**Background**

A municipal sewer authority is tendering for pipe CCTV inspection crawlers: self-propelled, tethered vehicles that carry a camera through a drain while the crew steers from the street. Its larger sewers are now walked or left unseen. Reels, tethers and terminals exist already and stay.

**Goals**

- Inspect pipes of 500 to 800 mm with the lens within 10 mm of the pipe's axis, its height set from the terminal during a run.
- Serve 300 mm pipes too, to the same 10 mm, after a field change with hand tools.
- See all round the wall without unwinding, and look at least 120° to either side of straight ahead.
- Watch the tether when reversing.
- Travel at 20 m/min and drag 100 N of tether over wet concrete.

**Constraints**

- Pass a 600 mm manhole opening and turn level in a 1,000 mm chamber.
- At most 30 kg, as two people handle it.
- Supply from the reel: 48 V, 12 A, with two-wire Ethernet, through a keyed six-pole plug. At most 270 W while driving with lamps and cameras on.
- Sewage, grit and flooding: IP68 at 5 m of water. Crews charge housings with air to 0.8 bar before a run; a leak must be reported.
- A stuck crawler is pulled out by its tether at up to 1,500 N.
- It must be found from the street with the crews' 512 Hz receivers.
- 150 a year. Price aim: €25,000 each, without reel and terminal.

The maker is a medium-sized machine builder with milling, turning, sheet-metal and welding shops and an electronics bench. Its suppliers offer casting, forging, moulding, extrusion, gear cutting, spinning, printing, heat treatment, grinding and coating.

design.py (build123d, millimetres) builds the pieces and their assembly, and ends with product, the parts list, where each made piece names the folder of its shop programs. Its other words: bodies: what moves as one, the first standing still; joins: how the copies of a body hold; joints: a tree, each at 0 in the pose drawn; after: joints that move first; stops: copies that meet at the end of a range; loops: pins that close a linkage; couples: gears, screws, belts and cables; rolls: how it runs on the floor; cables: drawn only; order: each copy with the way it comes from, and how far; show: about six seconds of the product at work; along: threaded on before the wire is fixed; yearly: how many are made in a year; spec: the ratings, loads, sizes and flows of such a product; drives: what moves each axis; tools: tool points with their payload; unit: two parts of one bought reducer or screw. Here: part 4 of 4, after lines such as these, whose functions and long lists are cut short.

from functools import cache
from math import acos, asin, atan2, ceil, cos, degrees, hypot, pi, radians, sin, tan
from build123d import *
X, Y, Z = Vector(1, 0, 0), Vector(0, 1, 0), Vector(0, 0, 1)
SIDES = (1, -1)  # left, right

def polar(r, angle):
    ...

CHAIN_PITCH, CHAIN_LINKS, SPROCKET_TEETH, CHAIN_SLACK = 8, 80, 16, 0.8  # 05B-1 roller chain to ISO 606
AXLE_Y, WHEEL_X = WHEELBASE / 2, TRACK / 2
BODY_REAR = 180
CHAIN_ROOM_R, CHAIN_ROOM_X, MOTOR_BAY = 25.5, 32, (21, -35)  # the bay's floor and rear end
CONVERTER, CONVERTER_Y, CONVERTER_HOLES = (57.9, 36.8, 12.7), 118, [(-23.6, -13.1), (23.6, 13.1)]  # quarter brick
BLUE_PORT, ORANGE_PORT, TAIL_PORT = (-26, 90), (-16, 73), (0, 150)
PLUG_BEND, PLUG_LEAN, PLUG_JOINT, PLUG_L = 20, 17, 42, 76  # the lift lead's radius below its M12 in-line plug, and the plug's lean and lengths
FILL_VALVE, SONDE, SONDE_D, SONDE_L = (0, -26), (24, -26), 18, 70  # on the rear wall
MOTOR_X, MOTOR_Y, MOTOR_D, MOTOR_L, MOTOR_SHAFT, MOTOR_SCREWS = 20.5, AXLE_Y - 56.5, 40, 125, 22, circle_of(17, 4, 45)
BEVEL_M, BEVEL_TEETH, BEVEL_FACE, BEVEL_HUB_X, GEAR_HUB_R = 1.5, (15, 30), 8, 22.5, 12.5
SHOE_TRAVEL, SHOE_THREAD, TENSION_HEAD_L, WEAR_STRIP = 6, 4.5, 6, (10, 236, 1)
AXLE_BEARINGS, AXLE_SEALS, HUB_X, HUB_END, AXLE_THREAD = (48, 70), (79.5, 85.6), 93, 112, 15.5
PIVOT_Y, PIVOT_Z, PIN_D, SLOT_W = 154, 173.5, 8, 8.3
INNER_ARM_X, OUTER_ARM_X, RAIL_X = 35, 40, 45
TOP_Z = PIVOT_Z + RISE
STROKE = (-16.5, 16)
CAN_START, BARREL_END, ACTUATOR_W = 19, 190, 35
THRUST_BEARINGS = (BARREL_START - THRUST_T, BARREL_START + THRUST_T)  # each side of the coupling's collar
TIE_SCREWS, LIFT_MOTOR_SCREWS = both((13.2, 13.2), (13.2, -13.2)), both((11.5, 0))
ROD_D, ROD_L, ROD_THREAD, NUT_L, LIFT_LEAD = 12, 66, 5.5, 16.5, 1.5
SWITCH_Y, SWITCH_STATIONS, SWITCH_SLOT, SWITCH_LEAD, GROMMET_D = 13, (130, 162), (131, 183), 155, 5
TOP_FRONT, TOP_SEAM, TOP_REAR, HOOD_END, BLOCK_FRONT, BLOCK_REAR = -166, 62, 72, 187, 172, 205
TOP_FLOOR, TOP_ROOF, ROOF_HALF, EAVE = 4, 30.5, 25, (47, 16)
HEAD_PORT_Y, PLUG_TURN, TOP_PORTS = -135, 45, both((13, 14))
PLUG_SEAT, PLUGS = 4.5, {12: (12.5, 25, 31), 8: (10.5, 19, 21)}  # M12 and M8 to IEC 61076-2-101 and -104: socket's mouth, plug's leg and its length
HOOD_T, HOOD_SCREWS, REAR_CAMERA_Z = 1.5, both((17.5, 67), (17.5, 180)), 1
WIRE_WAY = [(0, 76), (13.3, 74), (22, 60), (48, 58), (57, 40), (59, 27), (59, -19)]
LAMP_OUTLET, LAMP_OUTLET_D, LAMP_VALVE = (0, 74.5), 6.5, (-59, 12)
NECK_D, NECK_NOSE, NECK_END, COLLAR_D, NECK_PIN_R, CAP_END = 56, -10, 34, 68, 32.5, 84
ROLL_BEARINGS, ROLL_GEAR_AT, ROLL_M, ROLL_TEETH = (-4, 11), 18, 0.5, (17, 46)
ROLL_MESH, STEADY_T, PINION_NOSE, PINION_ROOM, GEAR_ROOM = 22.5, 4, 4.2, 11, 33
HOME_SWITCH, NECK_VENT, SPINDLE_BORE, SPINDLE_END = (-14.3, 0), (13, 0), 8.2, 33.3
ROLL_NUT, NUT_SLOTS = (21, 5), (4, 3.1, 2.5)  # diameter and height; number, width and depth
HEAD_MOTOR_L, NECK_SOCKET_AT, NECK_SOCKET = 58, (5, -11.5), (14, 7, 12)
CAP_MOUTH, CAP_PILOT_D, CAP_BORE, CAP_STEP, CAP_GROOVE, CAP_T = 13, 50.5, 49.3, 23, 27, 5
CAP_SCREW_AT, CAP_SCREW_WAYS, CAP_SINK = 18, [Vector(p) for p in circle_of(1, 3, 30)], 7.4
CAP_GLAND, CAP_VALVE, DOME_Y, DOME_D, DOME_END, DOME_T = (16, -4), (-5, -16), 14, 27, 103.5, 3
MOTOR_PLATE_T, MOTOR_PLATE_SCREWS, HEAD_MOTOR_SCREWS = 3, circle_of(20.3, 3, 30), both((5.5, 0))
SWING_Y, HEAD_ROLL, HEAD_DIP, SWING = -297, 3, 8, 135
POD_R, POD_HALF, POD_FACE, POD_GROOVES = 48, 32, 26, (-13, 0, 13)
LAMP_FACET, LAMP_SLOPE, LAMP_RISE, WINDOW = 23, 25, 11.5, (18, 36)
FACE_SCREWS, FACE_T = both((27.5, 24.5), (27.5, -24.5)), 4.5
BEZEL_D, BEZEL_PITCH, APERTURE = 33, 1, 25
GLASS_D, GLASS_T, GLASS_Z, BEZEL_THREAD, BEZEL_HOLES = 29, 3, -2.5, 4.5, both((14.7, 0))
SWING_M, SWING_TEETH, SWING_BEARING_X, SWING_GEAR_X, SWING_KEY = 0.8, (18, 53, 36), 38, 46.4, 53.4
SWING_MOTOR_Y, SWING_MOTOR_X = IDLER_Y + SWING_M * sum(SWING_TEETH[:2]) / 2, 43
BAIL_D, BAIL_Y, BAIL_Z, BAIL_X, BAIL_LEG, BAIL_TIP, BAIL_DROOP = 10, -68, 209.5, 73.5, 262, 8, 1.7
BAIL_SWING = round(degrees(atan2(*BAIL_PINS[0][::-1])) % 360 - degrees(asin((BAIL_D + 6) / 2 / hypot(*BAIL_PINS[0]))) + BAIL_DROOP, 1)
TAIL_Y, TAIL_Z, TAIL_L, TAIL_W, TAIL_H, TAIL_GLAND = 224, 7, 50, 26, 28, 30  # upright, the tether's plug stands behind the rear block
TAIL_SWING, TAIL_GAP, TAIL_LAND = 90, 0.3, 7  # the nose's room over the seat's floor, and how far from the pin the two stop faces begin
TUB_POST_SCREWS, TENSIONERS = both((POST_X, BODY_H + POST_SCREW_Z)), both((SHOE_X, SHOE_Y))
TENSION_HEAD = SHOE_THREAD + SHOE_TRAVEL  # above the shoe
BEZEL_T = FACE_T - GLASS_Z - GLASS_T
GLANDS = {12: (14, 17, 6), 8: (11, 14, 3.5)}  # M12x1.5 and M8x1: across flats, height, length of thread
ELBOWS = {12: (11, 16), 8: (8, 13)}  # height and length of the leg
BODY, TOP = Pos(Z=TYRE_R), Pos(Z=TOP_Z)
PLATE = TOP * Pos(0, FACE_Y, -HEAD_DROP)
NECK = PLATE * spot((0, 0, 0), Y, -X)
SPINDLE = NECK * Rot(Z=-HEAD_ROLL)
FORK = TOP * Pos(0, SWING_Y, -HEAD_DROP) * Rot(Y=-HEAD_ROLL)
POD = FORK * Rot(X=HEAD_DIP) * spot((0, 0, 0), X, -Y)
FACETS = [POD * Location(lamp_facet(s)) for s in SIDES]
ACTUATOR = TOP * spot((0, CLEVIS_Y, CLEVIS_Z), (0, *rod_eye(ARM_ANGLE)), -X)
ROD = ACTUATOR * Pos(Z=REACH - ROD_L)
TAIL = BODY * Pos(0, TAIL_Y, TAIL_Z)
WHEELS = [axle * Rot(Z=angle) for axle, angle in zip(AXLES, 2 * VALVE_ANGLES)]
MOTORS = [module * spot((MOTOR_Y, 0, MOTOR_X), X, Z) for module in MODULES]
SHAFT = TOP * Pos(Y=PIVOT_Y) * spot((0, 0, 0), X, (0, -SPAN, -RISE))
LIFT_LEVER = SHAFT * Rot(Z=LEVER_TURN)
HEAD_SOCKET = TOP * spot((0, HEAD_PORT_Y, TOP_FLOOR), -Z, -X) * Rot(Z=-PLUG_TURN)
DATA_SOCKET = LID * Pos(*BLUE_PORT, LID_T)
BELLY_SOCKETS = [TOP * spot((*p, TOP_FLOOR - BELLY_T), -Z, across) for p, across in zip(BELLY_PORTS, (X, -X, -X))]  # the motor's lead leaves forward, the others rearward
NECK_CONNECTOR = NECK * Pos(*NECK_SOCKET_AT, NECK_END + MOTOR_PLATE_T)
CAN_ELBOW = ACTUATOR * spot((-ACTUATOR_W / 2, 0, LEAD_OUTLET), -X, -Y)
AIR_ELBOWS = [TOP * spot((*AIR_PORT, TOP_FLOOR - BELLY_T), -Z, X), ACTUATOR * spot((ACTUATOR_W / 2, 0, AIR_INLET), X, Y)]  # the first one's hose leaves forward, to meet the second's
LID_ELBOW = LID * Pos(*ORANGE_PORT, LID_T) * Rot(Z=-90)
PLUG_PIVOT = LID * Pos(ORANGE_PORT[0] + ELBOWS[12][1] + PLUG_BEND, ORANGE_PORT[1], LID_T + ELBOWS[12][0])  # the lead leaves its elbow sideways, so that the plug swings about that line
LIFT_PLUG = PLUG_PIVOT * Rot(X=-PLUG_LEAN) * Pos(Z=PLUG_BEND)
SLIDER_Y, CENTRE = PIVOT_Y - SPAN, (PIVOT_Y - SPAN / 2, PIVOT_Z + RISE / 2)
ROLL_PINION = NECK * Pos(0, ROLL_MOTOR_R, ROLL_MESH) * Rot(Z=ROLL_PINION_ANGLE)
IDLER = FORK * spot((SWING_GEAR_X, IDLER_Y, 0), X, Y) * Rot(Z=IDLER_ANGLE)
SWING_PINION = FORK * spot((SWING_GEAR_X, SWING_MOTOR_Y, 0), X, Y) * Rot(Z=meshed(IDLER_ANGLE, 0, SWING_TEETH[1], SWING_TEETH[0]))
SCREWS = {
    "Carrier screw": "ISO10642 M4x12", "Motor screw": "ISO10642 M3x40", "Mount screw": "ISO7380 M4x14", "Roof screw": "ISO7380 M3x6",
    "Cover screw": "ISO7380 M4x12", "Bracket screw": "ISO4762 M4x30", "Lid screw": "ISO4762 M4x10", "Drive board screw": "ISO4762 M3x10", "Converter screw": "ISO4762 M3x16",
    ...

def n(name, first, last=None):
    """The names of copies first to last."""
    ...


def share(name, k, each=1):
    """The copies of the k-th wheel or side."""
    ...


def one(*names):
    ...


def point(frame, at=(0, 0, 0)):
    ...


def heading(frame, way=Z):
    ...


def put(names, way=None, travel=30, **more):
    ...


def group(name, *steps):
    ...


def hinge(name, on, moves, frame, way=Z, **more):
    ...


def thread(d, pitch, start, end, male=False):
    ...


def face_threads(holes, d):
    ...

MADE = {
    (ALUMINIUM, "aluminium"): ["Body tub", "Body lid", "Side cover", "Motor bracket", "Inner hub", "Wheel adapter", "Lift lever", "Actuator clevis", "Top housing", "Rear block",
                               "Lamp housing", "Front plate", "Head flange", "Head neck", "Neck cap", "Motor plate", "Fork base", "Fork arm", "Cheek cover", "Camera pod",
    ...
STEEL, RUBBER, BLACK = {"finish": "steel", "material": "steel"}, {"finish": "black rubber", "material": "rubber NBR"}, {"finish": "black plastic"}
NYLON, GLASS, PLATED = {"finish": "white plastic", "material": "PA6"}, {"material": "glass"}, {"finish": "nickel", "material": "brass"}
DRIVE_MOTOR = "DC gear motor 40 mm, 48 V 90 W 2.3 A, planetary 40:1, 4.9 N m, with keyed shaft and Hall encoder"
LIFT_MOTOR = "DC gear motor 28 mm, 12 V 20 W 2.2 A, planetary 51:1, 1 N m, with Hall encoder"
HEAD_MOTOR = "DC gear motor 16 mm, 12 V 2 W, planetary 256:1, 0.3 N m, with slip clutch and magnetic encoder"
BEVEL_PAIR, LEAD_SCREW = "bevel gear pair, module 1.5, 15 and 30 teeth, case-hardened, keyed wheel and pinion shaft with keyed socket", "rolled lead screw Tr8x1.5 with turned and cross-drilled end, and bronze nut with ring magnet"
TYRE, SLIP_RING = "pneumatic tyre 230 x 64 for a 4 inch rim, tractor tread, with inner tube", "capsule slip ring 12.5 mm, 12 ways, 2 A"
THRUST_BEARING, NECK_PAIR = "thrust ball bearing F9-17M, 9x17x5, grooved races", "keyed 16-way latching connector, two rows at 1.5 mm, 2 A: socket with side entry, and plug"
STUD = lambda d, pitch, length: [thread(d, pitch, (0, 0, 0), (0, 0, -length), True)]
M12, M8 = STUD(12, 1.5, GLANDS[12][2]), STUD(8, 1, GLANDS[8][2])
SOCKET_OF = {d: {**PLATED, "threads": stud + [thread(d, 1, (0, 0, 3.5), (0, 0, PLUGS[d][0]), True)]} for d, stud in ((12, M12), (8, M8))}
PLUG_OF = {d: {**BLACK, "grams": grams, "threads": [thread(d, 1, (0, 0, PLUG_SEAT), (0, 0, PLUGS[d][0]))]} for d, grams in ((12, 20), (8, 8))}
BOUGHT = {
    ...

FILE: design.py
    "Sprocket": ("sprocket 05B-1, 16 teeth, bore 15 with keyway", STEEL), "Chain": (f"roller chain 05B-1, {CHAIN_LINKS} links, riveted endless", {**STEEL, "grams": 115}),
    "Wear strip": ("self-adhesive nylon wear strip 10x1, 236 long, 0.5 of nylon on 0.5 of acrylic foam tape", NYLON),
    "Bevel wheel": (BEVEL_PAIR, STEEL), "Bevel pinion": (BEVEL_PAIR, STEEL),
    "Drive motor": (DRIVE_MOTOR, {**STEEL, "grams": 820, "threads": face_threads(MOTOR_SCREWS, 3)}), "Drive motor shaft": (DRIVE_MOTOR, STEEL),
    "Lift motor": (LIFT_MOTOR, {**STEEL, "grams": 230, "threads": face_threads(LIFT_MOTOR_SCREWS, 2.5)}), "Lift motor shaft": (LIFT_MOTOR, STEEL),
    "Head motor": (HEAD_MOTOR, {**STEEL, "grams": 50, "threads": face_threads(HEAD_MOTOR_SCREWS, 2)}), "Head motor shaft": (HEAD_MOTOR, STEEL),
    "Lift screw": (LEAD_SCREW, STEEL),
    "Lift nut": (LEAD_SCREW, {"finish": "bronze", "material": "bronze", "threads": [thread(ROD_D, 1, (0, 0, NUT_L), (0, 0, NUT_L - ROD_THREAD))]}),
    "Switch grommet": ("rubber sleeve grommet for a 3 mm lead", RUBBER),
    "Limit switch": ("magnetic limit switch 4 mm, IP68, 5 to 24 V", {**BLACK, "grams": 1}), "Home switch": ("Hall switch 4 mm, 5 V, open collector", {**BLACK, "grams": 1}),
    "Slip ring stator": (SLIP_RING, {**BLACK, "grams": 8}), "Slip ring rotor": (SLIP_RING, {**BLACK, "grams": 2}),
    "Tyre": (TYRE, {"finish": "black rubber", "material": "rubber NR", "grams": 640}), "Inner tube": (TYRE, {"finish": "black rubber", "material": "rubber NR", "grams": 110}),
    "Converter": ("DC-DC converter module 48 V to 12 V, 150 W, quarter brick", {**BLACK, "grams": 70}),
    "Modem": ("two-wire Ethernet modem module with video input, RS-485 and inclinometer, 12 V 3 W", {**BLACK, "grams": 45}),
    "Sonde": ("512 Hz locating sonde in a plastic case 18x70, stud M10x1 with O-ring, IP68, 12 V 0.5 W", {**BLACK, "grams": 55, "threads": STUD(10, 1, 9)}),
    "Camera block": ("1080p 10x zoom network camera block, 12 V 3 W", {**BLACK, "grams": 95}), "Rear camera": ("sealed rear camera with LED ring, 16 mm, 12 V 1 W, IP68", {**BLACK, "grams": 18}),
    "Head lamp": ("LED lamp module with reflector, 12 V 4 W", {"finish": "#ffffff plastic", "grams": 5}),
    "Plate lamp": ("sealed LED lamp 17 mm with lens, 12 V 3 W, IP68", {"finish": "#30302c plastic", "grams": 3}),
    "Lamp window": ("toughened glass window 36x18x2", {**GLASS, "finish": "clear"}), "Lens window": ("coated toughened glass window 29x3", {**GLASS, "finish": "clear"}),
    "Elbow gland": ("elbow cable gland M12x1.5 for 5 mm, IP68", {**PLATED, "threads": M12}), "Cable gland": ("cable gland M12x1.5 for 5 mm, IP68", {**PLATED, "threads": M12}),
    "Data gland": ("cable gland M12x1.5 for 6.5 mm, IP68", {**PLATED, "threads": M12}),
    "Small elbow": ("polyamide elbow cable gland M8x1 for 3 mm, IP68", {**BLACK, "material": "PA6", "threads": M8}),
    "Air elbow": ("push-in elbow M8x1 for a 4 mm air hose, with O-ring", {**PLATED, "threads": M8}),
    "Head socket": ("keyed 17-pole M12 panel socket with leads, IP68, 1.5 A", SOCKET_OF[12]), "Head plug": ("keyed 17-pole M12 angled plug, moulded on its lead, IP68, 1.5 A", PLUG_OF[12]),
    "Data socket": ("X-coded 8-pole M12 panel socket with a header behind, IP68", SOCKET_OF[12]), "Data plug": ("X-coded 8-pole M12 angled plug, moulded on its lead, IP68", PLUG_OF[12]),
    "Motor socket": ("keyed 8-pole M8 panel socket with leads, IP68, 1.5 A", SOCKET_OF[8]), "Motor plug": ("keyed 8-pole M8 angled plug, moulded on its lead, IP68, 1.5 A", PLUG_OF[8]),
    "Sensor socket": ("keyed 4-pole M8 panel socket with leads, IP68, 3 A", SOCKET_OF[8]), "Sensor plug": ("keyed 4-pole M8 angled plug, moulded on its lead, IP68, 3 A", PLUG_OF[8]),
    "Lift socket": ("keyed 8-pole M12 in-line socket, moulded on its lead, IP68, 2 A", {**BLACK, "grams": 14, "threads": [thread(12, 1, (0, 0, PLUG_JOINT), (0, 0, PLUG_JOINT - 8))]}),
    "Lift plug": ("keyed 8-pole M12 in-line plug, moulded on its lead, IP68, 2 A", {**BLACK, "grams": 12, "threads": [thread(12, 1, (0, 0, PLUG_JOINT), (0, 0, PLUG_JOINT - 8), True)]}),
    "Neck socket": (NECK_PAIR, NYLON), "Neck plug": (NECK_PAIR, NYLON),
    "Tether socket": ("keyed six-pole tether socket M20x1, IP68, 10 A a pole", {"finish": "stainless steel", "grams": 60, "threads": STUD(20, 1, 8)}),
    "Fill valve": ("fill valve M10x1 with O-ring and cap", {"finish": "brass", "material": "brass", "threads": STUD(10, 1, 6)}),
}
PIECES = {name: {"folder": name.lower().replace(" ", "_"), "material": material, "finish": finish} for (material, finish), names in MADE.items() for name in names}
PIECES |= {name: {"bought": what, **more} for name, (what, more) in BOUGHT.items()}
PIECES |= {name: {"bought": what, "finish": "blackened steel" if name.startswith("Bail") or "4026" in what else "stainless steel"} for name, what in SCREWS.items()}
PIECES["Roll nut"]["threads"] = [thread(15, 1, (0, 0, 0), (0, 0, ROLL_NUT[1]))]
PIECES["Lens bezel"]["threads"] = [thread(BEZEL_D, BEZEL_PITCH, (0, 0, 0), (0, 0, BEZEL_T), True)]
PIECES["Face plate"]["threads"] = [thread(BEZEL_D, BEZEL_PITCH, (0, 0, FACE_T), (0, 0, FACE_T - BEZEL_THREAD))]
PIECES["Tension screw"]["threads"] = [thread(6, 1, (0, 0, 0.2), (0, 0, TENSION_HEAD - 1.5), True)]
PIECES["Body tub"]["threads"] = [thread(6, 1, (*p, CHAIN_ROOM_R), (*p, CHAIN_ROOM_R + SHOE_THREAD)) for p in TENSIONERS]

WHEEL_NAMES, HANDS = ["left front wheel", "left rear wheel", "right front wheel", "right rear wheel"], ["left", "right"]
WHEEL_JOINTS = ["left front axle", "left drive", "right front axle", "right drive"]


def axle_copy(k):
    return f"{'Rear' if k % 2 else 'Front'} axle-{k // 2 + 1}"


def key_copy(k):
    return f"{'Rear' if k % 2 else 'Front'} key-{k // 2 + 1}"


def wheel_body(k):
    singles = ("Bearing spacer", "Sprocket", "Axle clip", "Hub key", "Inner hub", "Inner tyre", "Axle washer", "Axle screw", "Wheel adapter", "Tyre", "Inner tube")
    return [axle_copy(k), key_copy(k), *[c for name in singles for c in share(name, k)], *share("Axle bearing inner", k, 2), *share("Rim half", k, 2),
            *share("Hub screw", k, 4), *share("Rim bolt", k, 4), *(share("Bevel wheel", k // 2) if k % 2 else [])]


BODIES = {
    "chassis": one("Body tub"),
    **{name: wheel_body(k) for k, name in enumerate(WHEEL_NAMES)},
    **{f"{hand} pinion": share("Drive motor shaft", k) + share("Bevel pinion", k) + share("Pinion bearing inner", k, 2) + share("Pinion clip", k) + n("Bearing spacer", 5 + k)
       for k, hand in enumerate(HANDS)},
    **{f"{hand} outer arm": share("Outer arm", k) + [f"{name}-{k + j}" for name in ("Pivot sleeve", "Thrust washer") for j in (3, 5)] + share("Centre screw", k) + share("Upper slider screw", k)
       for k, hand in enumerate(HANDS)},
    "inner arms": one("Cross shaft", "Lift lever", "Lever screw", "Rod pin", "Small clip") + [c for name in ("Inner arm", "Lower slider", "Lower slider screw", "Slider washer", "Slider nut", "Shaft washer", "Shaft screw") for c in n(name, 1, 2)],
    "platform": one("Top housing", "Top board", "Belly seal", "Belly plate", "Rear block", "Rear camera", "Rear hood", "Actuator clevis", "Clevis pin", "Clevis clip", "Lamp housing",
                    "Wire bore seal", "Lamp seal", "Front plate", "Head dowel", "Head flange", "Head neck", "Roll seal", "Motor plate", "Head motor", "Slip ring stator", "Cap seal", "Neck cap",
                    "Head socket", "Head plug", "Home switch", "Pinion steady", "Motor socket", "Motor plug", "Neck socket", "Neck plug", "Air elbow")
    + ["Cable gland-3"] + n("Fill valve", 2, 3) + [c for name, count in (
        ("Upper rail", 2), ("Shaft bush", 2), ("Upper rail screw", 4), ("Block screw", 4), ("Board spacer", 4), ("Top board screw", 4), ("Belly screw", 8), ("Hood screw", 4), ("Clevis screw", 4),
        ("Data gland", 2), ("Sensor socket", 2), ("Sensor plug", 2), ("Cap screw", 3), ("Housing bolt", 4), ("Plate lamp", 6), ("Plate screw", 8), ("Plate bolt", 2), ("Flange screw", 4), ("Roll bearing outer", 2), ("Motor plate screw", 3),
        ("Head motor screw", 2), ("Housing dowel", 2), ("Plate dowel", 2), ("Roof screw", 6)) for c in n(name, 1, count)],
    "actuator": one("Actuator can", "Small elbow", "Switch grommet", "Thrust block", "Actuator barrel", "Lift motor", "Rod wiper") + ["Air elbow-2"] + n("Tie screw", 1, 4)
    + [c for name in ("Actuator seal", "Lift motor screw", "Thrust bearing outer", "Limit switch") for c in n(name, 1, 2)],
    "lift rotor": one("Lift motor shaft", "Lift coupling", "Coupling screw", "Coupling pin", "Lift screw") + n("Thrust bearing inner", 1, 2),
    "rod": one("Actuator rod", "Lift nut"),
    "roll rotor": one("Head motor shaft", "Roll pinion", "Roll pinion screw"),
    "fork": one("Fork base", "Roll spindle", "Roll spacer", "Roll key", "Roll gear", "Home magnet", "Roll nut", "Slip ring rotor", "Spindle seal", "Idler pin", "Head board") + ["Head motor-2", "Head dowel-2"]
    + n("Head motor screw", 3, 4) + n("Board spacer", 5, 6) + n("Spindle screw", 1, 4) + n("Fork screw", 1, 8) + n("Cheek screw", 1, 12)
    + [c for name in ("Roll bearing inner", "Fork seal", "Fork arm", "Swing seal", "Swing bearing outer", "Head board screw", "Cheek seal", "Cheek cover") for c in n(name, 1, 2)],
    "swing rotor": ["Head motor shaft-2", *one("Swing pinion", "Swing pinion screw")],
    "idler": one("Idler gear"),
    "pod": one("Camera pod", "Swing gear", "Swing gear screw", "Face seal", "Face plate", "Lens seal", "Lens window", "Lens bezel", "Camera block") + n("Camera screw", 1, 4) + n("Face screw", 1, 4)
    + [c for name in ("Swing bearing inner", "Seal sleeve", "Head lamp", "Lamp window") for c in n(name, 1, 2)],
    "bail": one("Bail"),
    "tail": one("Tail body", "Tether socket") + ["Cable gland-2"],
    "lift plug": one("Lift socket", "Lift plug"),
}

# Glue: lamps, windows and the rear camera are bedded in polyurethane, which seals them; the seal sleeves, the steady and the magnet in retaining compound; the duct in epoxy;
# the wear strips on their foam tape, which gives as the nylon grows; the rest in silicone, which lets go for a change.
# The slip ring's rotor lies on three beads of it, which give with any offset and let the head's air pass.
JOINS = [
    *[[f"Axle bearing {part}-{j + 1}", seat, "press"] for j in range(8) for part, seat in (("outer", f"Bearing carrier-{j // 2 + 1}"), ("inner", axle_copy(j // 2)))],
    *[[f"Axle seal-{j + 1}", f"Bearing carrier-{j // 2 + 1}", "press"] for j in range(8)],
    *[[f"Inner tyre-{k}", f"Inner hub-{k}", "overmould"] for k in range(1, 5)],
    *[[f"{a}-{j + 1}", f"{b}-{j // 2 + 1}", "press"] for j in range(4) for a, b in (("Mount dowel", "Motor bracket"), ("Guide dowel", "Side cover"), ("Guide dowel", "Chain guide"),
                                                                                   ("Pinion bearing inner", "Bevel pinion"))],
    *[[f"{a}-{k}", f"{b}-{k}", "press"] for k in (1, 2) for a, b in (("Shaft bush", "Upper rail"), ("Swing bearing outer", "Fork arm"), ("Swing seal", "Fork arm"))],
    *[[f"{a}-{k}", f"{b}-1", "press"] for k in (1, 2) for a, b in (("Swing bearing inner", "Camera pod"), ("Roll bearing outer", "Head neck"), ("Roll bearing inner", "Roll spindle"),
                                                                  ("Thrust bearing inner", "Lift coupling"), ("Housing dowel", "Top housing"), ("Plate dowel", "Head neck"))],
    *[[*one(a, b), "press"] for a, b in (("Rod wiper", "Actuator barrel"), ("Roll seal", "Head neck"), ("Head dowel", "Front plate"), ("Idler pin", "Fork arm"))],
    ["Head dowel-2", "Fork arm-1", "press"],
    *[[*one(a, b), "glue"] for a, b in (("Modem", "Body tub"), ("Cable duct", "Body tub"), ("Rear camera", "Rear block"), ("Slip ring stator", "Motor plate"), ("Slip ring rotor", "Roll spindle"),
                                         ("Home switch", "Motor plate"), ("Neck socket", "Motor plate"), ("Home magnet", "Roll gear"), ("Pinion steady", "Head neck"))],
    *[[c, "Body tub-1", "glue"] for c in n("Wear strip", 1, 2)],
    *[[c, "Front plate-1", "glue"] for c in n("Plate lamp", 1, 6)],
    *[[c, "Camera pod-1", "glue"] for c in n("Head lamp", 1, 2) + n("Lamp window", 1, 2) + n("Seal sleeve", 1, 2)],
    *[[c, "Actuator barrel-1", "glue"] for c in n("Limit switch", 1, 2) + one("Switch grommet")],
]


def drive_module(k):
    out, hand = SIDES[k] * X, HANDS[k]
    steps = [put(share("Side cover", k))]
    for w in (2 * k, 2 * k + 1):
        (inner_a, inner_b), (outer_a, outer_b), seals = (share(name, w, 2) for name in ("Axle bearing inner", "Axle bearing outer", "Axle seal"))
        steps += [group(f"carrier {w + 1}", put(share("Bearing carrier", w)), put([outer_a, inner_a], -out, 15), put(share("Bearing spacer", w), out, 40), put([outer_b, inner_b], out, 30),
                        put(seals[0], out, 20), put(seals[1], out, 15), put(axle_copy(w), out, 70), put(share("Carrier seal", w), -out, 30), put(key_copy(w), heading(WHEELS[w], X), 35)),
                  put(f"@carrier {w + 1}", out, 30), put(share("Carrier screw", w, 4), -out, 30)]
    rear, front = (list(pair) for pair in zip(share("Pinion bearing outer", k, 2), share("Pinion bearing inner", k, 2)))
    return group(f"{hand} module", *steps, put(share("Guide dowel", k, 2), -out, 10), put(share("Chain guide", k), -out, 15),
                 group(f"{hand} chain", put(share("Sprocket", k, 2)), put(share("Chain", k), in_place="wound")), put(f"@{hand} chain", -out, 35),  # the endless chain goes on with both sprockets in it
                 put(share("Bevel wheel", k), -out, 15),
                 *[put(share("Axle clip", w), heading(WHEELS[w], -X), 70) for w in (2 * k, 2 * k + 1)],
                 group(f"{hand} pinion shaft", put(share("Bevel pinion", k)), put(front, -Y, 35), put(n("Bearing spacer", 5 + k) + share("Outer spacer", k), -Y, 30), put(rear, -Y, 15),
                       put(share("Pinion clip", k), -Y, 10)),
                 group(f"{hand} motor", put(share("Motor bracket", k)), put(share("Mount dowel", k, 2), out, 10), put(f"@{hand} pinion shaft", -Y, 50), put(share("Motor ring", k), -Y, 10),
                       put(share("Drive motor", k) + share("Drive motor shaft", k), -Y, 30), put(share("Motor screw", k, 4), Y, 45)),
                 put(f"@{hand} motor", -out, 45), put(share("Sealing washer", k, 4), out, 70), put(share("Mount screw", k, 4), out, 70))


def tensioner_steps(k):
    return [group(f"{HANDS[k]} tensioner", put(share("Tension screw", k)), put(share("Tension seal", k), Z, 10)), put(f"@{HANDS[k]} tensioner", Z, 35),
            put(share("Chain shoe", k), path=[[0, 0, -6], [SIDES[k] * 25, 0, 0]]), put(share("Shoe pin", k), SIDES[k] * X, 15),
            put(share("Wear strip", k), path=[[0, 0, 3], [SIDES[k] * 25, 0, 0]])]


def wheel_steps(k):
    out, rims = SIDES[k // 2] * X, share("Rim half", k, 2)
    return [put(share("Hub key", k), heading(WHEELS[k], X), 20), group(f"inner wheel {k + 1}", put(share("Inner hub", k)), put(share("Inner tyre", k), out, 35)),  # the tyre is moulded on, not pushed on
            put(f"@inner wheel {k + 1}", out, 40), put(share("Axle washer", k), out, 10), put(share("Axle screw", k), out, 25),
            group(f"large wheel {k + 1}", put(share("Wheel adapter", k)), put(rims[0], out, 45), put(share("Tyre", k) + share("Inner tube", k), out, 80), put(rims[1], out, 55),
                  put(share("Rim bolt", k, 4), out, 55)),
            put(f"@large wheel {k + 1}", out, 50), put(share("Hub screw", k, 4), out, 110)]


def each_side(names, travel=25, out=1, first=1):
    """Steps that put the left and then the right copies of pieces from their sides."""
    return [put([f"{name}-{first + k * each + j}" for j in range(each)], s * out * X, travel) for name, each in names for k, s in enumerate(SIDES)]


LEFT, RIGHT, AHEAD, BACK = heading(FORK, X), heading(FORK, -X), heading(POD, X), heading(POD, -X)
OUT, IN = heading(ACTUATOR), heading(ACTUATOR, -Z)
# The lid goes on after the side modules, so that the leads are seen to lie in the duct and on its tray before it is lowered. The fuses are changed through an open side. To reach the board itself,
# the lift comes off in one piece by its two plugs and its four post screws. Leads go through their glands bare, and their contacts are then pushed into the plugs' housings.
ORDER = [
    put("Body tub-1"), put(one("Modem", "Cable duct"), Z, 80), put(one("Fill valve", "Sonde"), Y, 15), *tensioner_steps(0), *tensioner_steps(1),
    *[step for k, s in enumerate(SIDES) for step in (drive_module(k), put(share("Cover seal", k), s * X, 10), put(f"@{HANDS[k]} module", s * X, 50), put(share("Cover screw", k, 12), s * X, 80))],
    group("lid", put("Body lid-1"), put(one("Elbow gland", "Cable gland"), Z, 15), put("Data socket-1", Z, 25), put(["Converter-1", *n("Drive board spacer", 1, 4)], -Z, 20), put("Drive board-1", -Z, 20),
          put(n("Drive board screw", 1, 4) + n("Converter screw", 1, 2), -Z, 25)),
    put("Lid seal-1", Z, 10), put("@lid", Z, 25), put(n("Lid screw", 1, 14), Z, 30),
    put("Tail seat-1", Y, 20), put(n("Tail screw", 1, 4), Y, 80), group("tail", put("Tail body-1"), put("Tether socket-1", Y, 15), put("Cable gland-2", Z, 10)), put("@tail", Y, 35),
    put("Clevis pin-2", X, 100), put("Clevis clip-2", -Z, 60),
    put(["Rail post-1", "Rail post-3"], -Y, 20), put(["Rail post-2", "Rail post-4"], Z, 70), put(["Post screw-1", "Post screw-3"], -Y, 15), put(["Post screw-2", "Post screw-4"], Y, 120),
    group("scissors", put("Cross shaft-1"), put("Lift lever-1", X, 65), put("Lever screw-1", heading(SHAFT, -Y), 12), *each_side([("Inner arm", 1), ("Lower slider", 1)]),
          *each_side([("Lower slider screw", 1)], 30, -1), *each_side([("Pivot sleeve", 1)], 12, -1, 3), *each_side([("Thrust washer", 1)], 15, 1, 3), *each_side([("Outer arm", 1)]),
          *each_side([("Centre screw", 1)], 20, -1)),
    put("Lower rail-2", -X, 75), put(n("Lower rail screw", 5, 8), -X, 75), put("@scissors", path=[[16, 0, 0], [0, 0, 80]]), put("Lower rail-1", X, 75), put(n("Lower rail screw", 1, 4), X, 75),
    put(n("Thrust washer", 1, 2), Z, 25), *each_side([("Pivot sleeve", 1)], 20, -1),
    *[put(share("Pivot screw", k), path=[[-s * 25, 0, 0], [0, 60, 0]]) for k, s in enumerate(SIDES)], *each_side([("Pivot nut", 1), ("Slider washer", 1), ("Slider nut", 1)], 70),
    group("pod", put("Camera pod-1"), put("Seal sleeve-1", LEFT, 30), put("Seal sleeve-2", RIGHT, 20),
          *[put(f"{name}-{k + 1}", heading(facet), 25) for name in ("Head lamp", "Lamp window") for k, facet in enumerate(FACETS)], put("Face seal-1", AHEAD, 10),
          group("camera", put("Face plate-1"), put("Lens window-1", AHEAD, 10), put("Lens seal-1", AHEAD, 10), put("Lens bezel-1", AHEAD, 10), put("Camera block-1", BACK, 10),
                put(n("Camera screw", 1, 4), BACK, 60)),
          put("@camera", AHEAD, 60), put(n("Face screw", 1, 4), AHEAD, 15)),
    group("left arm", put("Fork arm-1"), put(["Swing bearing outer-1", "Swing bearing inner-1"], RIGHT, 15), put(["Swing seal-1", "Head dowel-2"], RIGHT, 15), put(["Head motor-2", "Head motor shaft-2"], RIGHT, 30),
          put([*n("Head motor screw", 3, 4), "Idler pin-1"], LEFT, 25), put("Swing pinion-1", LEFT, 20), put("Swing pinion screw-1", heading(SWING_PINION, X), 50)),
    group("right arm", put("Fork arm-2"), put(["Swing bearing outer-2", "Swing bearing inner-2"], LEFT, 15), put(["Swing seal-2", *n("Board spacer", 5, 6)], LEFT, 15), put("Head board-1", LEFT, 15),
          put(n("Head board screw", 1, 2), LEFT, 20), put("@pod", LEFT, 25)),  # the pod's lead is threaded and plugged here, in the open
    group("neck", put("Head neck-1"), put(["Roll bearing outer-1", "Roll bearing inner-1"], -Y, 20), put("Roll seal-1", -Y, 10), put("Roll spacer-1", Y, 35), put(["Roll bearing outer-2", "Roll bearing inner-2"], Y, 30),
          put(["Pinion steady-1", *n("Plate dowel", 1, 2)], Y, 25), put("Head flange-1", -Y, 15)),
    group("roll gear", put("Roll gear-1"), put("Home magnet-1", heading(SPINDLE, -X), 10)),
    group("roll drive", put("Motor plate-1"), put(["Head motor-1", "Head motor shaft-1"], Y, 20), put(n("Head motor screw", 1, 2), -Y, 20), put("Roll pinion-1", -Y, 15),
          put("Roll pinion screw-1", heading(ROLL_PINION, X), 45), put(one("Slip ring stator", "Slip ring rotor"), Y, 75), put(one("Home switch", "Neck socket"), Y, 70)),
    group("cap", put("Neck cap-1"), put(["Data gland-2", "Fill valve-2"], Y, 30)),
    group("head unit", put("Fork base-1"), put("Spindle seal-1", Y, 15), put("Roll spindle-1", Y, 15), put(n("Spindle screw", 1, 4), Y, 60), put("Roll key-1", heading(SPINDLE, X), 40),
          put("@neck", Y, 50), put("@roll gear", Y, 25), put("Roll nut-1", Y, 20), put("@roll drive", Y, 25), put(n("Motor plate screw", 1, 3), Y, 70),
          # the slip ring's and the swing motor's leads reach out of the open fork room, and are plugged into the board before its arm goes on
          put("Fork seal-1", LEFT, 10), put("Fork seal-2", RIGHT, 10), put("@right arm", RIGHT, 110), put(n("Fork screw", 5, 8), RIGHT, 35), put("@left arm", LEFT, 60),
          put(n("Fork screw", 1, 4), LEFT, 35), put("Swing gear-1", LEFT, 20), put("Swing gear screw-1", heading(POD, X), 12), put("Idler gear-1", LEFT, 20),
          *[step for k, way in enumerate((LEFT, RIGHT)) for step in (put(share("Cheek seal", k), way, 20), put(share("Cheek cover", k), way, 20), put(share("Cheek screw", k, 6), way, 25))],
          # the cap waits back along the head lead while that is plugged in, and its gland is tightened last
          put("Cap seal-1", Y, 75), put("Neck plug-1", Y, 60), put("@cap", Y, 90), *[put(f"Cap screw-{k + 1}", heading(NECK, way), 15) for k, way in enumerate(CAP_SCREW_WAYS)]),
    group("belly", put("Belly plate-1"), put(["Motor socket-1", *n("Sensor socket", 1, 2), "Air elbow-1"], -Z, 15)),
    group("top", put("Top housing-1"), put(n("Roof screw", 1, 6), Z, 15), put("Head socket-1", -Z, 15), put(n("Board spacer", 1, 4), -Z, 25), put("Top board-1", -Z, 25),
          put(n("Top board screw", 1, 4), -Z, 30), put(["Cable gland-3", "Data gland-1"], Y, 15),
          put("Actuator clevis-1", -Z, 20), put(n("Clevis screw", 1, 4), -Z, 60), put(["Wire bore seal-1", *n("Housing dowel", 1, 2)], -Y, 10), put("Lamp housing-1", -Y, 10),
          put([*n("Housing bolt", 1, 4), "Lamp seal-1"], -Y, 25), put("Front plate-1", -Y, 10), put([*n("Plate screw", 1, 8), *n("Plate bolt", 1, 2), *n("Plate lamp", 1, 6), "Head dowel-1"], -Y, 25),
          # every lead is plugged into the board now; the belly plate closes the room last, and it is filled and tested on the bench with a plug in its air elbow
          put("Belly seal-1", -Z, 10), put("@belly", -Z, 15), put(n("Belly screw", 1, 8), -Z, 20), put("Fill valve-3", Y, 15)),
    *[group(f"{hand} upper rail", put(share("Upper rail", k)), put(share("Shaft bush", k), -SIDES[k] * X, 15)) for k, hand in enumerate(HANDS)],
    put("@right upper rail", -X, 25), put("@top", Z, 170), put(n("Upper rail screw", 3, 4), -X, 40), put("@left upper rail", X, 40), put(n("Upper rail screw", 1, 2), X, 40),
    put(n("Thrust washer", 5, 6), -Z, 25), *each_side([("Pivot sleeve", 1)], 35, 1, 5), *each_side([("Upper slider screw", 1), ("Shaft washer", 1), ("Shaft screw", 1)], 40),
    group("rear block", put("Rear block-1"), put("Rear camera-1", Y, 40)), put("@rear block", Y, 45), *each_side([("Block screw", 2)], 40), put("Rear hood-1", Z, 25), put(n("Hood screw", 1, 4), Z, 15),
    group("screw", put("Lift screw-1"), put("Lift coupling-1", IN, 15), put("Coupling pin-1", heading(ACTUATOR, X), 15), put(["Thrust bearing outer-2", "Thrust bearing inner-2"], OUT, 55),
          put(["Thrust bearing outer-1", "Thrust bearing inner-1"], IN, 15)),
    group("actuator", put("Thrust block-1"), put(one("Lift motor", "Lift motor shaft"), IN, 20), put([*n("Lift motor screw", 1, 2), "Actuator seal-2"], OUT, 30), put("@screw", OUT, 20),
          put("Coupling screw-1", heading(ACTUATOR, Y), 20), put("Lift nut-1", OUT, 40), put("Actuator rod-1", OUT, 25),
          put("Actuator barrel-1", OUT, 125), put("Rod wiper-1", OUT, 55), put("Actuator seal-1", IN, 100), put("Actuator can-1", IN, 100), put(n("Tie screw", 1, 4), OUT, 150),
          put(n("Limit switch", 1, 2), heading(ACTUATOR, Y), 15), put(one("Small elbow", "Switch grommet"), heading(ACTUATOR, -X), 10),
          put("Air elbow-2", heading(ACTUATOR, X), 10)),
    put("@actuator", path=[[0, 0, -14], [0, 25, -25], [0, 0, -20], [0, 380, 0]]), put(one("Clevis pin", "Rod pin"), X, 30), put("Clevis clip-1", -Y, 12), put("Small clip-1", heading(LIFT_LEVER, -X), 20),
    put(["Motor plug-1", *n("Sensor plug", 1, 2)], -Z, 60), put("Data plug-1", Z, 30),
    put("Lift socket-1", heading(LIFT_PLUG), 20), put("Lift plug-1", heading(LIFT_PLUG), 20),
    *each_side([("Bracket spacer", 1), ("Bail bracket", 1), ("Bracket screw", 2), ("Bail stop", 2)], 75), put("Bail-1", Y, 400), *each_side([("Bail bolt", 1)], 60),
    *each_side([("Bail nut", 1)], 10, -1),
    put("@head unit", -Y, 110), *[put(f"Flange screw-{k + 1}", path=[[0, 33, 0], [s * 90, 0, 0]]) for k, s in enumerate(2 * SIDES)],
    put("Head plug-1", path=[[0, 0, -8.5], [-30, 0, 0], [0, 0, -12], [-80, 0, 0]]),
    *[step for k in range(4) for step in wheel_steps(k)],
]


def cable(d, finish, *stretches):
    """Each stretch is a body, a frame and points in it; three more figures give a point its direction, else it follows its neighbours."""
    knots = [(body, frame, p) for body, frame, *points in stretches for p in points]
    at = [Vector(point(frame, p[:3])) for _, frame, p in knots]
    chord = lambda k: (at[k + 1] - at[k]).normalized() if 0 <= k < len(at) - 1 else Vector()
    ways = [Vector(heading(frame, p[3:])) if p[3:] else chord(k - 1) + chord(k) for k, (_, frame, p) in enumerate(knots)]
    return {"d": d, "finish": finish, "through": [[body, [round(v, 2) for v in p], [round(v, 3) for v in way.normalized()]] for (body, _, _), p, way in zip(knots, at, ways)]}


def bend(start, way, toward, r, angle):
    """Points with their directions along an arc, which leaves a point one way and turns toward another."""
    start, way, toward, steps = Vector(start), Vector(way), Vector(toward).normalized(), ceil(angle / 30)
    return [(*(start + way * r * s + toward * r * (1 - c)), *(way * c + toward * s)) for k in range(steps + 1) for c, s in [polar(1, angle * k / steps)]]

# Electrics
# 48 V, 12 A, of which the rated loads take 6.1 and their peaks 10.7: from the reel, whose breaker trips first, through two poles each way of the tether socket and the orange tail lead
#   to the drive board's 12.5 A fuse, in clips. A 77 V clamp guards its 80 V capacitors and 100 V switches. The stop button on the reel cuts this rail, and with it every drive;
#   the drive board's controller stops all axes half a second after the link is lost.
# 12 V, 12.5 A, of which all loads together take 5.3: from the converter, back through the drive board to the modem and the sonde, and through its 6.3 A fuse up the orange lift lead to the top board,
#   on trebled contacts of 2 A or more; on through the head lead, the neck's plug and the slip ring to the head board, on doubled ones. A short in the platform blows that fuse and leaves the modem and
#   the wheel drives alive. Resettable fuses guard each branch: modem and sonde 0.75 A, plate lamps 2.6 A, rear camera 0.2 A, head 2 A, and behind that the pod 1.5 A.
# 5 V, 0.1 A (3.3 V in the head): a regulator on each board, for its controller, the encoders and the switches.
# Drive motors (2.3 A, 4.6 A peak) and their encoders: the drive board's two MOSFET bridges, one lead each with a service loop, on doubled 3 A contacts. A shunt under each bridge
#   ends the pulse at that peak, and the controller keeps a lasting load to 2.3 A; when a driven-back motor lifts the rail past 52 V, the lower switches short it.
# Lift motor with encoder, and the two limit switches, which share a four-core lead: a DRV8871 and two inputs of the top board, through the belly plate's sockets, the motor on doubled contacts.
#   The driver limits it to 1.8 A, or 1,100 N at the rod, which the lift bears when it is raised against the pipe's crown.
# Roll motor (0.3 A) with both channels of its encoder, and the home switch, which sees the roll gear's magnet when the head is upright: the top board's second DRV8871 and three inputs,
#   through the head lead. Plate lamps (1.5 A): its MOSFET, through the wire bore, three lamps on each of two plugs.
# Swing motor (0.3 A) with encoder, which finds its zero at the stop pin, and the head lamps (0.7 A): the head board's DRV8871 and MOSFET; the pod lead runs through the right trunnion.
#   Leads that pass a bore end in plugs narrow enough for it: 5.4 mm for the pod, 6 for the slip ring, 7 for the head socket. Neighbours with other pin-outs differ in ways or series.
#   A TVS array guards the bus where it comes off the slip ring. The transceivers are fail-safe: they read an idle bus as high.
# Pressure sensors: one on each board. Body, top housing and head are each filled to 0.8 bar at their own valve, and a fall is reported as a leak.
#   The actuator shares the top housing's air through a hose.
# Camera block and rear camera: 12 V from the head and top boards; their video goes down the blue lead to the modem, and out on the tether's pair.
# There are no brakes: the lead screw locks itself, the gearheads hold the head, and the shorted motors slow the crawler.
ORANGE, BLUE, LEAD, WIRE = "#c8501e plastic", "#1464b4 plastic", "black rubber", "#b42020 plastic"
FLOOR, PLUG_FLAT = Pos(), PLUG_LEAN - 90
# Under the hood the lift lead is a moulded coil of five turns, which pays out the last 70 mm of the lift
COIL = [(TOP_PORTS[0][0] + x, 133 - 5.5 * k / 4, TOP_PORTS[0][1] + z, -z, -0.9, x) for k in range(20) for x, z in [polar(7.5, 90 * k)]]
M12_LEG, M8_LEG = [(0, PLUGS[d][2], PLUGS[d][1], 0, 1, 0) for d in (12, 8)]  # where an angled plug's lead leaves it
M8_BACK = (0, 0, -GLANDS[8][2], 0, 0, -1)
down_duct = lambda x: [*bend((x, 104, 19), Y, -Z, 12, 90), *bend((x, 116, -17), -Z, -Y, 12, 90), (x, 50, -29, 0, -1, 0)]  # and along the floor to the modem
CABLES = [
    cable(5, ORANGE, ("tail", TAIL, (0, TAIL_L - 8, -4, 0, -1, 0.6), (0, TAIL_GLAND, 12, 0, 0, 1), (0, TAIL_GLAND, 33, 0, 0, 1)),
          ("chassis", FLOOR, (0, 243, 190), (0, 212, 203), (0, 172, 202, 0, -1, -0.2)),
          ("chassis", BODY, (*TAIL_PORT, 62, 0, 0, -1), (*TAIL_PORT, 40, 0, 0, -1), (-3, 134, 23.3, 0, -1, 0), (-7, 100, 23.5, 0, -1, 0), (-9, 60, 30, 0, -1, 0))),  # tail lead
    cable(5, ORANGE, ("chassis", BODY, (*ORANGE_PORT, 54, 0, 0, -1), *bend((*ORANGE_PORT, 38), -Z, (3, -4, 0), 16.5, 90), (5, 45, 23, 0.6, -0.8, 0.1))),  # lift lead: from the drive board to its elbow,
    cable(5, ORANGE, ("lift plug", LIFT_PLUG, *bend((0, 0, 0), -Z, -X, PLUG_BEND, 90)), ("chassis", LID_ELBOW, (0, 2, ELBOWS[12][0], 0, -1, 0))),  # on to the in-line socket,
    cable(5, ORANGE, ("lift plug", LIFT_PLUG, *bend((0, 0, PLUG_L), Z, -Y, 22, 30)), ("platform", TOP, (20.5, 134.5, 2, 0, -0.2, 1), *COIL, (18.5, 101, 10.5, -0.1, -0.8, 0.6),
                                                                                       (13, 91, 14, 0, -1, 0), (13, 47, 14, 0, -1, 0))),  # and from the plug to the top board
    cable(6.5, BLUE, ("chassis", DATA_SOCKET, M12_LEG), ("chassis", FLOOR, (-24, 165, 190), (-22, 205, 205), (-22, 236, 250, 0, 0, 1)),
          ("platform", TOP, (-22, 197, -44, 0, -1, 0.45), (-18, 135, -17), (-13, 91, 14, 0, -1, 0), (-13, 47, 14, 0, -1, 0))),  # data lead
    cable(3, BLUE, ("chassis", BODY, (*BLUE_PORT, 41, 0, 0, -1), *bend((*BLUE_PORT, 30), -Z, (4, -3, 0), 11, 90), (-7.5, 82.5, 19, 1, 0.5, 0), (-2, 92, 19, 0, 1, 0), *down_duct(-2.5))),  # video
    cable(3, LEAD, ("chassis", BODY, (0, 27, 25, 0, 1, -0.5), (2.5, 60, 19, 0, 1, 0), *down_duct(2.5))),  # to the modem
    *[cable(2, finish, ("chassis", BODY, (x, 56, 28, 0, 1, 0), (x, CONVERTER_Y - CONVERTER[1] / 2, 33, 0, 1, 0))) for x, finish in ((5, WIRE), (7.5, LEAD), (10, ORANGE))],  # converter: 48 V, 0 V, 12 V
    *[cable(3, LEAD, ("chassis", BODY, (s * 7.5, MOTOR_Y - MOTOR_L + 6, 13, -s, 0.4, 1), (s * 2.5, -34, 16, 0, 1, 0), (s * 2.5, -8, 16, 0, 1, 0), (s * 10, 1, 20, s, 0, 0.4), (s * 17, -10, 22.5, 0, -1, 0),
                      (s * 13, -33, 22, 0, -1, 0), (s * 11.5, -42, 29, 0, 0, 1))) for s in SIDES],  # drive motors
    cable(1.5, WIRE, ("chassis", BODY, (SONDE[0], BODY_REAR - 9, SONDE[1], 0, -1, 0), *bend((SONDE[0], 163, SONDE[1]), -Y, -X, 6, 90), *bend((8, 157, SONDE[1]), -X, -Y, 6, 90),
                      (2.5, 123, 8, 0, -0.2, 1), (6, 108, 22, 0.4, -1, 0), (7, 70, 23), (-2, 32, 27, 0, -1, 0.5))),  # sonde, through the duct
    cable(3, LEAD, ("platform", BELLY_SOCKETS[2], M8_LEG),
          ("platform", TOP, (-27, 95, -8, 0, 1, 0.5), (-25, 135, 15, 0.2, 1, 0.2), (-12, 161, 15, 0.5, 1, -0.4), (-1.5, 173.5, 3, 0.4, 1, -0.6), (0, BLOCK_REAR - 25, REAR_CAMERA_Z, 0.1, 1, -0.1))),  # rear camera
    cable(3, LEAD, ("platform", BELLY_SOCKETS[0], M8_LEG),
          ("actuator", CAN_ELBOW, (0, ELBOWS[8][1], ELBOWS[8][0], 0, -1, 0), (0, 5.5, ELBOWS[8][0], 0, -1, 0), (0, 0, 2, 0, 0, -1), (0, 0.5, -5.5, 0, 0, -1))),  # lift motor
    cable(4, "white plastic", ("platform", AIR_ELBOWS[0], (0, 2, ELBOWS[8][0], 0, 1, 0), (0, ELBOWS[8][1], ELBOWS[8][0], 0, 1, 0)),
          ("actuator", AIR_ELBOWS[1], (0, ELBOWS[8][1], ELBOWS[8][0], 0, -1, 0), (0, 2, ELBOWS[8][0], 0, -1, 0))),  # the actuator's air hose
    cable(3, LEAD, ("platform", BELLY_SOCKETS[1], M8_LEG), ("actuator", ACTUATOR, (-9, SWITCH_Y, SWITCH_LEAD, 1, 0, 0), (0, SWITCH_Y, SWITCH_LEAD, 1, 0, 0))),  # limit switches; the lead is potted into their slot
    *[cable(0.8, finish, ("actuator", ACTUATOR, (x, SWITCH_Y, SWITCH_LEAD), (x, SWITCH_Y, z))) for z in (SWITCH_STATIONS[0] + 18, SWITCH_STATIONS[1]) for x, finish in ((0.6, WIRE), (-0.6, LEAD))],
    *[cable(2, WIRE, ("platform", socket, M8_BACK), ("platform", TOP, *way)) for socket, way in zip(BELLY_SOCKETS, (  # the belly sockets' own leads, long enough to be plugged with the plate held off
        [(22, -5, 11, -0.5, 1, 0.7), (11.5, 2.5, 11.5, -1, 0, -0.2), (1.5, -8, 8, -0.2, -1, 0), (0, -30, 9.5, 0, -1, 0.2)],
        [(22.5, 20.5, 10.5, -0.5, 1, 0.9), (13, 28, 12, -1, 0.1, -0.2), (3, 18, 6.5, 0, -1, -0.1), (5, -38, 9.5, 0, -1, 0.3)],
        [(-23.5, 35.5, 10.5, 0, -1, 1), (-24, 26, 13, 0, -1, -0.1), (-25, 2, 8, 0.1, -1, 0), (-15, -7, 8, 1, 0, 0), (-6, 2, 8, 0, 1, 0), (-9, 30, 10, 0, 1, 0.3)]))],
    cable(3, LEAD, ("platform", TOP, (16, 0, 8.5, 0, -1, 0), (12, -24, 7.5), (2.5, -52, 13, 0, -1, 0), (2.5, -122, 13.5, 0, -1, 0), (0, HEAD_PORT_Y, TOP_FLOOR + 6, 0, -0.7, -1))),  # the head socket's own leads
    cable(6.5, LEAD, ("platform", HEAD_SOCKET, M12_LEG), ("platform", TOP, (-30, -97, -19.5, -0.1, 1, 0.1), (-28.5, -74.5, -22.5, 0.2, 1, -0.6), (-22.5, -62.5, -44, 0.2, 0, -1), (-18, -70.5, -61.5, 0.3, -1, -0.9)),
          ("platform", NECK, (*CAP_GLAND, CAP_END + GLANDS[12][1], 0, 0, -1), (*CAP_GLAND, CAP_END - CAP_T, 0, 0, -1))),  # head lead
    cable(4, WIRE, ("platform", NECK, (*CAP_GLAND, CAP_END - CAP_T, 0, 0, -1), (10.5, -7.8, 66.5, -0.9, -0.6, -0.8)), ("platform", NECK_CONNECTOR, (0, 0, NECK_SOCKET[2] + 5, 0, 0, -1))),  # its 16 cores, to the neck's plug
    cable(2.5, WIRE, ("platform", NECK, *bend((0, 0, NECK_END + 22), Z, (-3, -1, 0), 9.5, 180), *bend((-18, -6, 50), -Z, (3, -1, 0), 9.5, 90)), ("platform", NECK_CONNECTOR, (-7, 0, 3.5, 1, -0.3, 0))),  # slip ring
    cable(1.2, WIRE, ("platform", NECK, (*HOME_SWITCH, ROLL_GEAR_AT + STEADY_T + 18.3, 0, 0, 1), (-13, -3, 46, 0.4, -1, 0.5)), ("platform", NECK_CONNECTOR, (-7, 1.5, 8, 1, 0, 0))),  # home switch
    cable(1.2, WIRE, ("platform", NECK, *bend((0, 13.5, NECK_END + MOTOR_PLATE_T + HEAD_MOTOR_L), Z, -Y, 4, 180), (0, 5.5, 77, 0, 0, -1), (11, 4, 62, 0.8, -0.3, -1), (19, -7, 47, 0, -0.6, -1)),
          ("platform", NECK_CONNECTOR, (7, 0, 4, -1, 0, 0))),  # roll motor
    *[cable(1.5, WIRE, ("platform", TOP, (s, -44, 16.5, 0, -1, 0), (s, -150, 16, 0, -1, 0)),
            ("platform", PLATE, (s, 22, LAMP_OUTLET[1] + 0.5, 0, -1, 0), (s * 7, 15.5, LAMP_OUTLET[1], s, 0, 0), *[(s * x, 15.5, z) for x, z in WIRE_WAY[1:-1]], (s * 59, 15.5, -12, 0, 0, -1), (s * 59, 10, -19, 0, -1, 0)))
      for s in SIDES],  # plate lamps
    cable(2.5, WIRE, ("fork", SPINDLE, (0, 0, NECK_END - 9, 0, 0, -1), (0, 0, -20, 0, 0, -1)),
          ("fork", FORK, (9, 78, 6, 1, -0.3, 0.3), (24, 72, 14, 0, -1, 0.2), (10, 65, 16, -1, 0, 0), (-24, 66, 16, -1, 0, 0))),  # slip ring to head board, with a service loop
    cable(1.5, WIRE, ("fork", FORK, (SWING_MOTOR_X - HEAD_MOTOR_L, SWING_MOTOR_Y - 2, -4, -1, 0, 0), (-21, 63, -10, 0, 0.2, -1), (-15, 66, -15, 1, 0.5, -0.2), (20, 79, -10, 1, 0, 0), (27.5, 71.5, -14, 0, -1, -0.3),
                      (18, 64.5, -17.5, -1, 0, 0), (-24, 67, -16.5, -1, 0, 0))),  # swing motor, with a service loop
    cable(2, LEAD, ("fork", FORK, (-24, 68, 10.6, 1, 0, 0), (-11, 71.5, 11, 1, 0.7, -0.1), (-6, 79.5, 3, 0, 0.3, -1), (-12.5, 77, -5, -1, -0.8, -0.2), (-21, 66, -1, -1, -0.8, 0.3), (-28, SWING_MOTOR_Y, 0, -1, 0, 0),
                    (-43, SWING_MOTOR_Y, 0, -1, 0, 0), (-50, SWING_MOTOR_Y - 8, 0, 0, -1, 0),
                    (-50, 8, 0, 0, -1, 0), (-43, 0, 0, 1, 0, 0)),
          ("pod", POD, (0, 0, -24, 0, 0, 1), (0, 0, -15.7, 0, 0, 1))),  # pod lead
    *[cable(1.2, WIRE, ("pod", facet, (LAMP_RISE - 3, 0, -8), (LAMP_RISE - 3, 0, -15))) for facet in FACETS],  # head lamps
]

product = {
    "name": "Pipe CCTV inspection crawler",
    "yearly": 150,
    "pieces": PIECES,
    "bodies": BODIES,
    "joins": JOINS,
    "joints": [
        *[hinge(WHEEL_JOINTS[k], "chassis", WHEEL_NAMES[k], BODY * Pos(SIDES[k // 2] * AXLE_BEARINGS[1], (-AXLE_Y, AXLE_Y)[k % 2]), X) for k in range(4)],
        *[hinge(f"{hand} motor", "chassis", f"{hand} pinion", MOTORS[k]) for k, hand in enumerate(HANDS)],
        *[hinge(f"{hand} arm pivot", "chassis", f"{hand} outer arm", Pos(s * (OUTER_ARM_X + 2), PIVOT_Y, PIVOT_Z), X) for s, hand in zip(SIDES, HANDS)],
        hinge("centre pivot", "left outer arm", "inner arms", Pos(INNER_ARM_X + 2, *CENTRE), X),
        hinge("upper pivot", "inner arms", "platform", SHAFT),
        hinge("actuator pivot", "platform", "actuator", ACTUATOR, X),
        {"name": "lift", "type": "slide", "on": "actuator", "moves": "rod", "at": point(ACTUATOR, (0, 0, BARREL_END - 6)), "axis": OUT, "range": list(STROKE), "after": {"plug sway": PLUG_FLAT}},
        hinge("plug sway", "chassis", "lift plug", PLUG_PIVOT, X, range=[PLUG_FLAT, PLUG_LEAN], slack=True),  # it stands on its lead, which lays it back on the lid as the lift comes down
        hinge("lift screw", "actuator", "lift rotor", ACTUATOR * Pos(Z=THRUST_BEARINGS[1])),
        hinge("head roll", "platform", "fork", NECK),
        hinge("roll motor", "platform", "roll rotor", ROLL_PINION),
        hinge("head swing", "fork", "pod", POD, range=[-SWING - HEAD_DIP, SWING - HEAD_DIP]),
        hinge("swing idler", "fork", "idler", IDLER),
        hinge("swing motor", "fork", "swing rotor", SWING_PINION),
        hinge("bail", "chassis", "bail", Pos(0, BAIL_Y, BAIL_Z), X, range=[0, BAIL_SWING], after={"plug sway": PLUG_FLAT, "lift": STROKE[0]}, holds_by="hand"),  # it swings over the lowered lift, onto its front pins
        hinge("tail", "chassis", "tail", TAIL, X, range=[0, TAIL_SWING], holds_by="load"),  # the tether lifts it
    ],
    "loops": [
        {"between": ["chassis", "inner arms"], "type": "slot", "at": [RAIL_X + 2, SLIDER_Y, PIVOT_Z], "axis": [1, 0, 0], "along": [0, 1, 0]},
        {"between": ["platform", "left outer arm"], "type": "slot", "at": [RAIL_X + 2, SLIDER_Y, TOP_Z], "axis": [1, 0, 0], "along": [0, 1, 0]},
        {"between": ["inner arms", "right outer arm"], "at": [-INNER_ARM_X - 2, *CENTRE], "axis": [1, 0, 0]},
        {"between": ["inner arms", "rod"], "at": point(ROD, (0, 0, ROD_L)), "axis": [1, 0, 0]},
    ],
    "stops": [{"joint": "lift", "at": end, "between": ["Lower slider-1", "Lower rail-1"]} for end in STROKE]
    + [{"joint": "head swing", "at": s * SWING - HEAD_DIP, "between": ["Head dowel-2", "Camera pod-1"]} for s in SIDES]
    + [{"joint": "bail", "at": BAIL_SWING, "between": ["Bail-1", "Bail stop-1"]}, {"joint": "tail", "at": TAIL_SWING, "between": ["Tail body-1", "Tail seat-1"]}],
    "couples": [
        *[{"follows": WHEEL_JOINTS[2 * k], "drive": WHEEL_JOINTS[2 * k + 1], "between": share("Sprocket", k, 2), "belt": f"Chain-{k + 1}"} for k in (0, 1)],
        *[{"follows": f"{hand} motor", "drive": f"{hand} drive", "ratio": s * BEVEL_TEETH[1] / BEVEL_TEETH[0], "between": [f"Bevel pinion-{k + 1}", f"Bevel wheel-{k + 1}"]}
          for k, (s, hand) in enumerate(zip(SIDES, HANDS))],
        {"follows": "lift screw", "drive": "lift", "ratio": -360 / LIFT_LEAD, "between": one("Lift screw", "Lift nut"), "unit": True},
        {"follows": "roll motor", "drive": "head roll", "ratio": -ROLL_TEETH[1] / ROLL_TEETH[0], "between": one("Roll pinion", "Roll gear")},
        {"follows": "swing idler", "drive": "head swing", "ratio": -SWING_TEETH[2] / SWING_TEETH[1], "between": one("Idler gear", "Swing gear")},
        {"follows": "swing motor", "drive": "swing idler", "ratio": -SWING_TEETH[1] / SWING_TEETH[0], "between": one("Swing pinion", "Idler gear")},
    ],
    "drives": [
        *[{"joint": f"{hand} drive", "by": [f"Drive motor-{k + 1}", f"Drive motor shaft-{k + 1}"], "rated": 9.3, "peak": 18.6, "speed": 300} for k, hand in enumerate(HANDS)],
        {"joint": "lift", "by": one("Lift motor", "Lift motor shaft"), "rated": 1100, "peak": 1100, "speed": 3},
        {"joint": "head roll", "by": one("Head motor", "Head motor shaft"), "rated": 0.75, "peak": 1.1, "speed": 30},
        {"joint": "head swing", "by": ["Head motor-2", "Head motor shaft-2"], "rated": 0.5, "peak": 0.8, "speed": 40},
    ],
    "rolls": {"along": [0, -1, 0], "wheels": [[WHEEL_JOINTS[k], f"Tyre-{k + 1}"] for k in range(4)]},
    "tools": [{"on": "Camera pod-1", "at": point(POD, (POD_FACE + FACE_T, 0, 0)), "payload_kg": 0}],  # the head is the whole payload
    "cables": CABLES,
    "order": ORDER,
    "show": [
        {"move": {"lift": STROKE[0], "plug sway": PLUG_FLAT, "head swing": -HEAD_DIP}, "seconds": 1},
        {"light": True, "move": {"roll": 400}, "seconds": 1.5},
        {"move": {"lift": STROKE[1], "plug sway": PLUG_LEAN - 5}, "seconds": 1.3},
        {"move": {"head swing": -100}, "seconds": 0.7},
        {"move": {"head roll": 360}, "seconds": 1.7},
        {"move": {"lift": 0, "plug sway": 0, "head swing": 0}, "seconds": 0.8},
    ],
    "spec": {"grams": 24000, "volts": 48, "watts": 270, "ip": 68,
             "loads": [{"on": "Tether socket-1", "newtons": 1500, "way": [0, 1, 0]}, *[{"in": room, "bar": 0.8} for room in one("Body tub", "Top housing", "Neck cap", "Actuator can")]]},  # the tether's rating, and the fill pressure
}
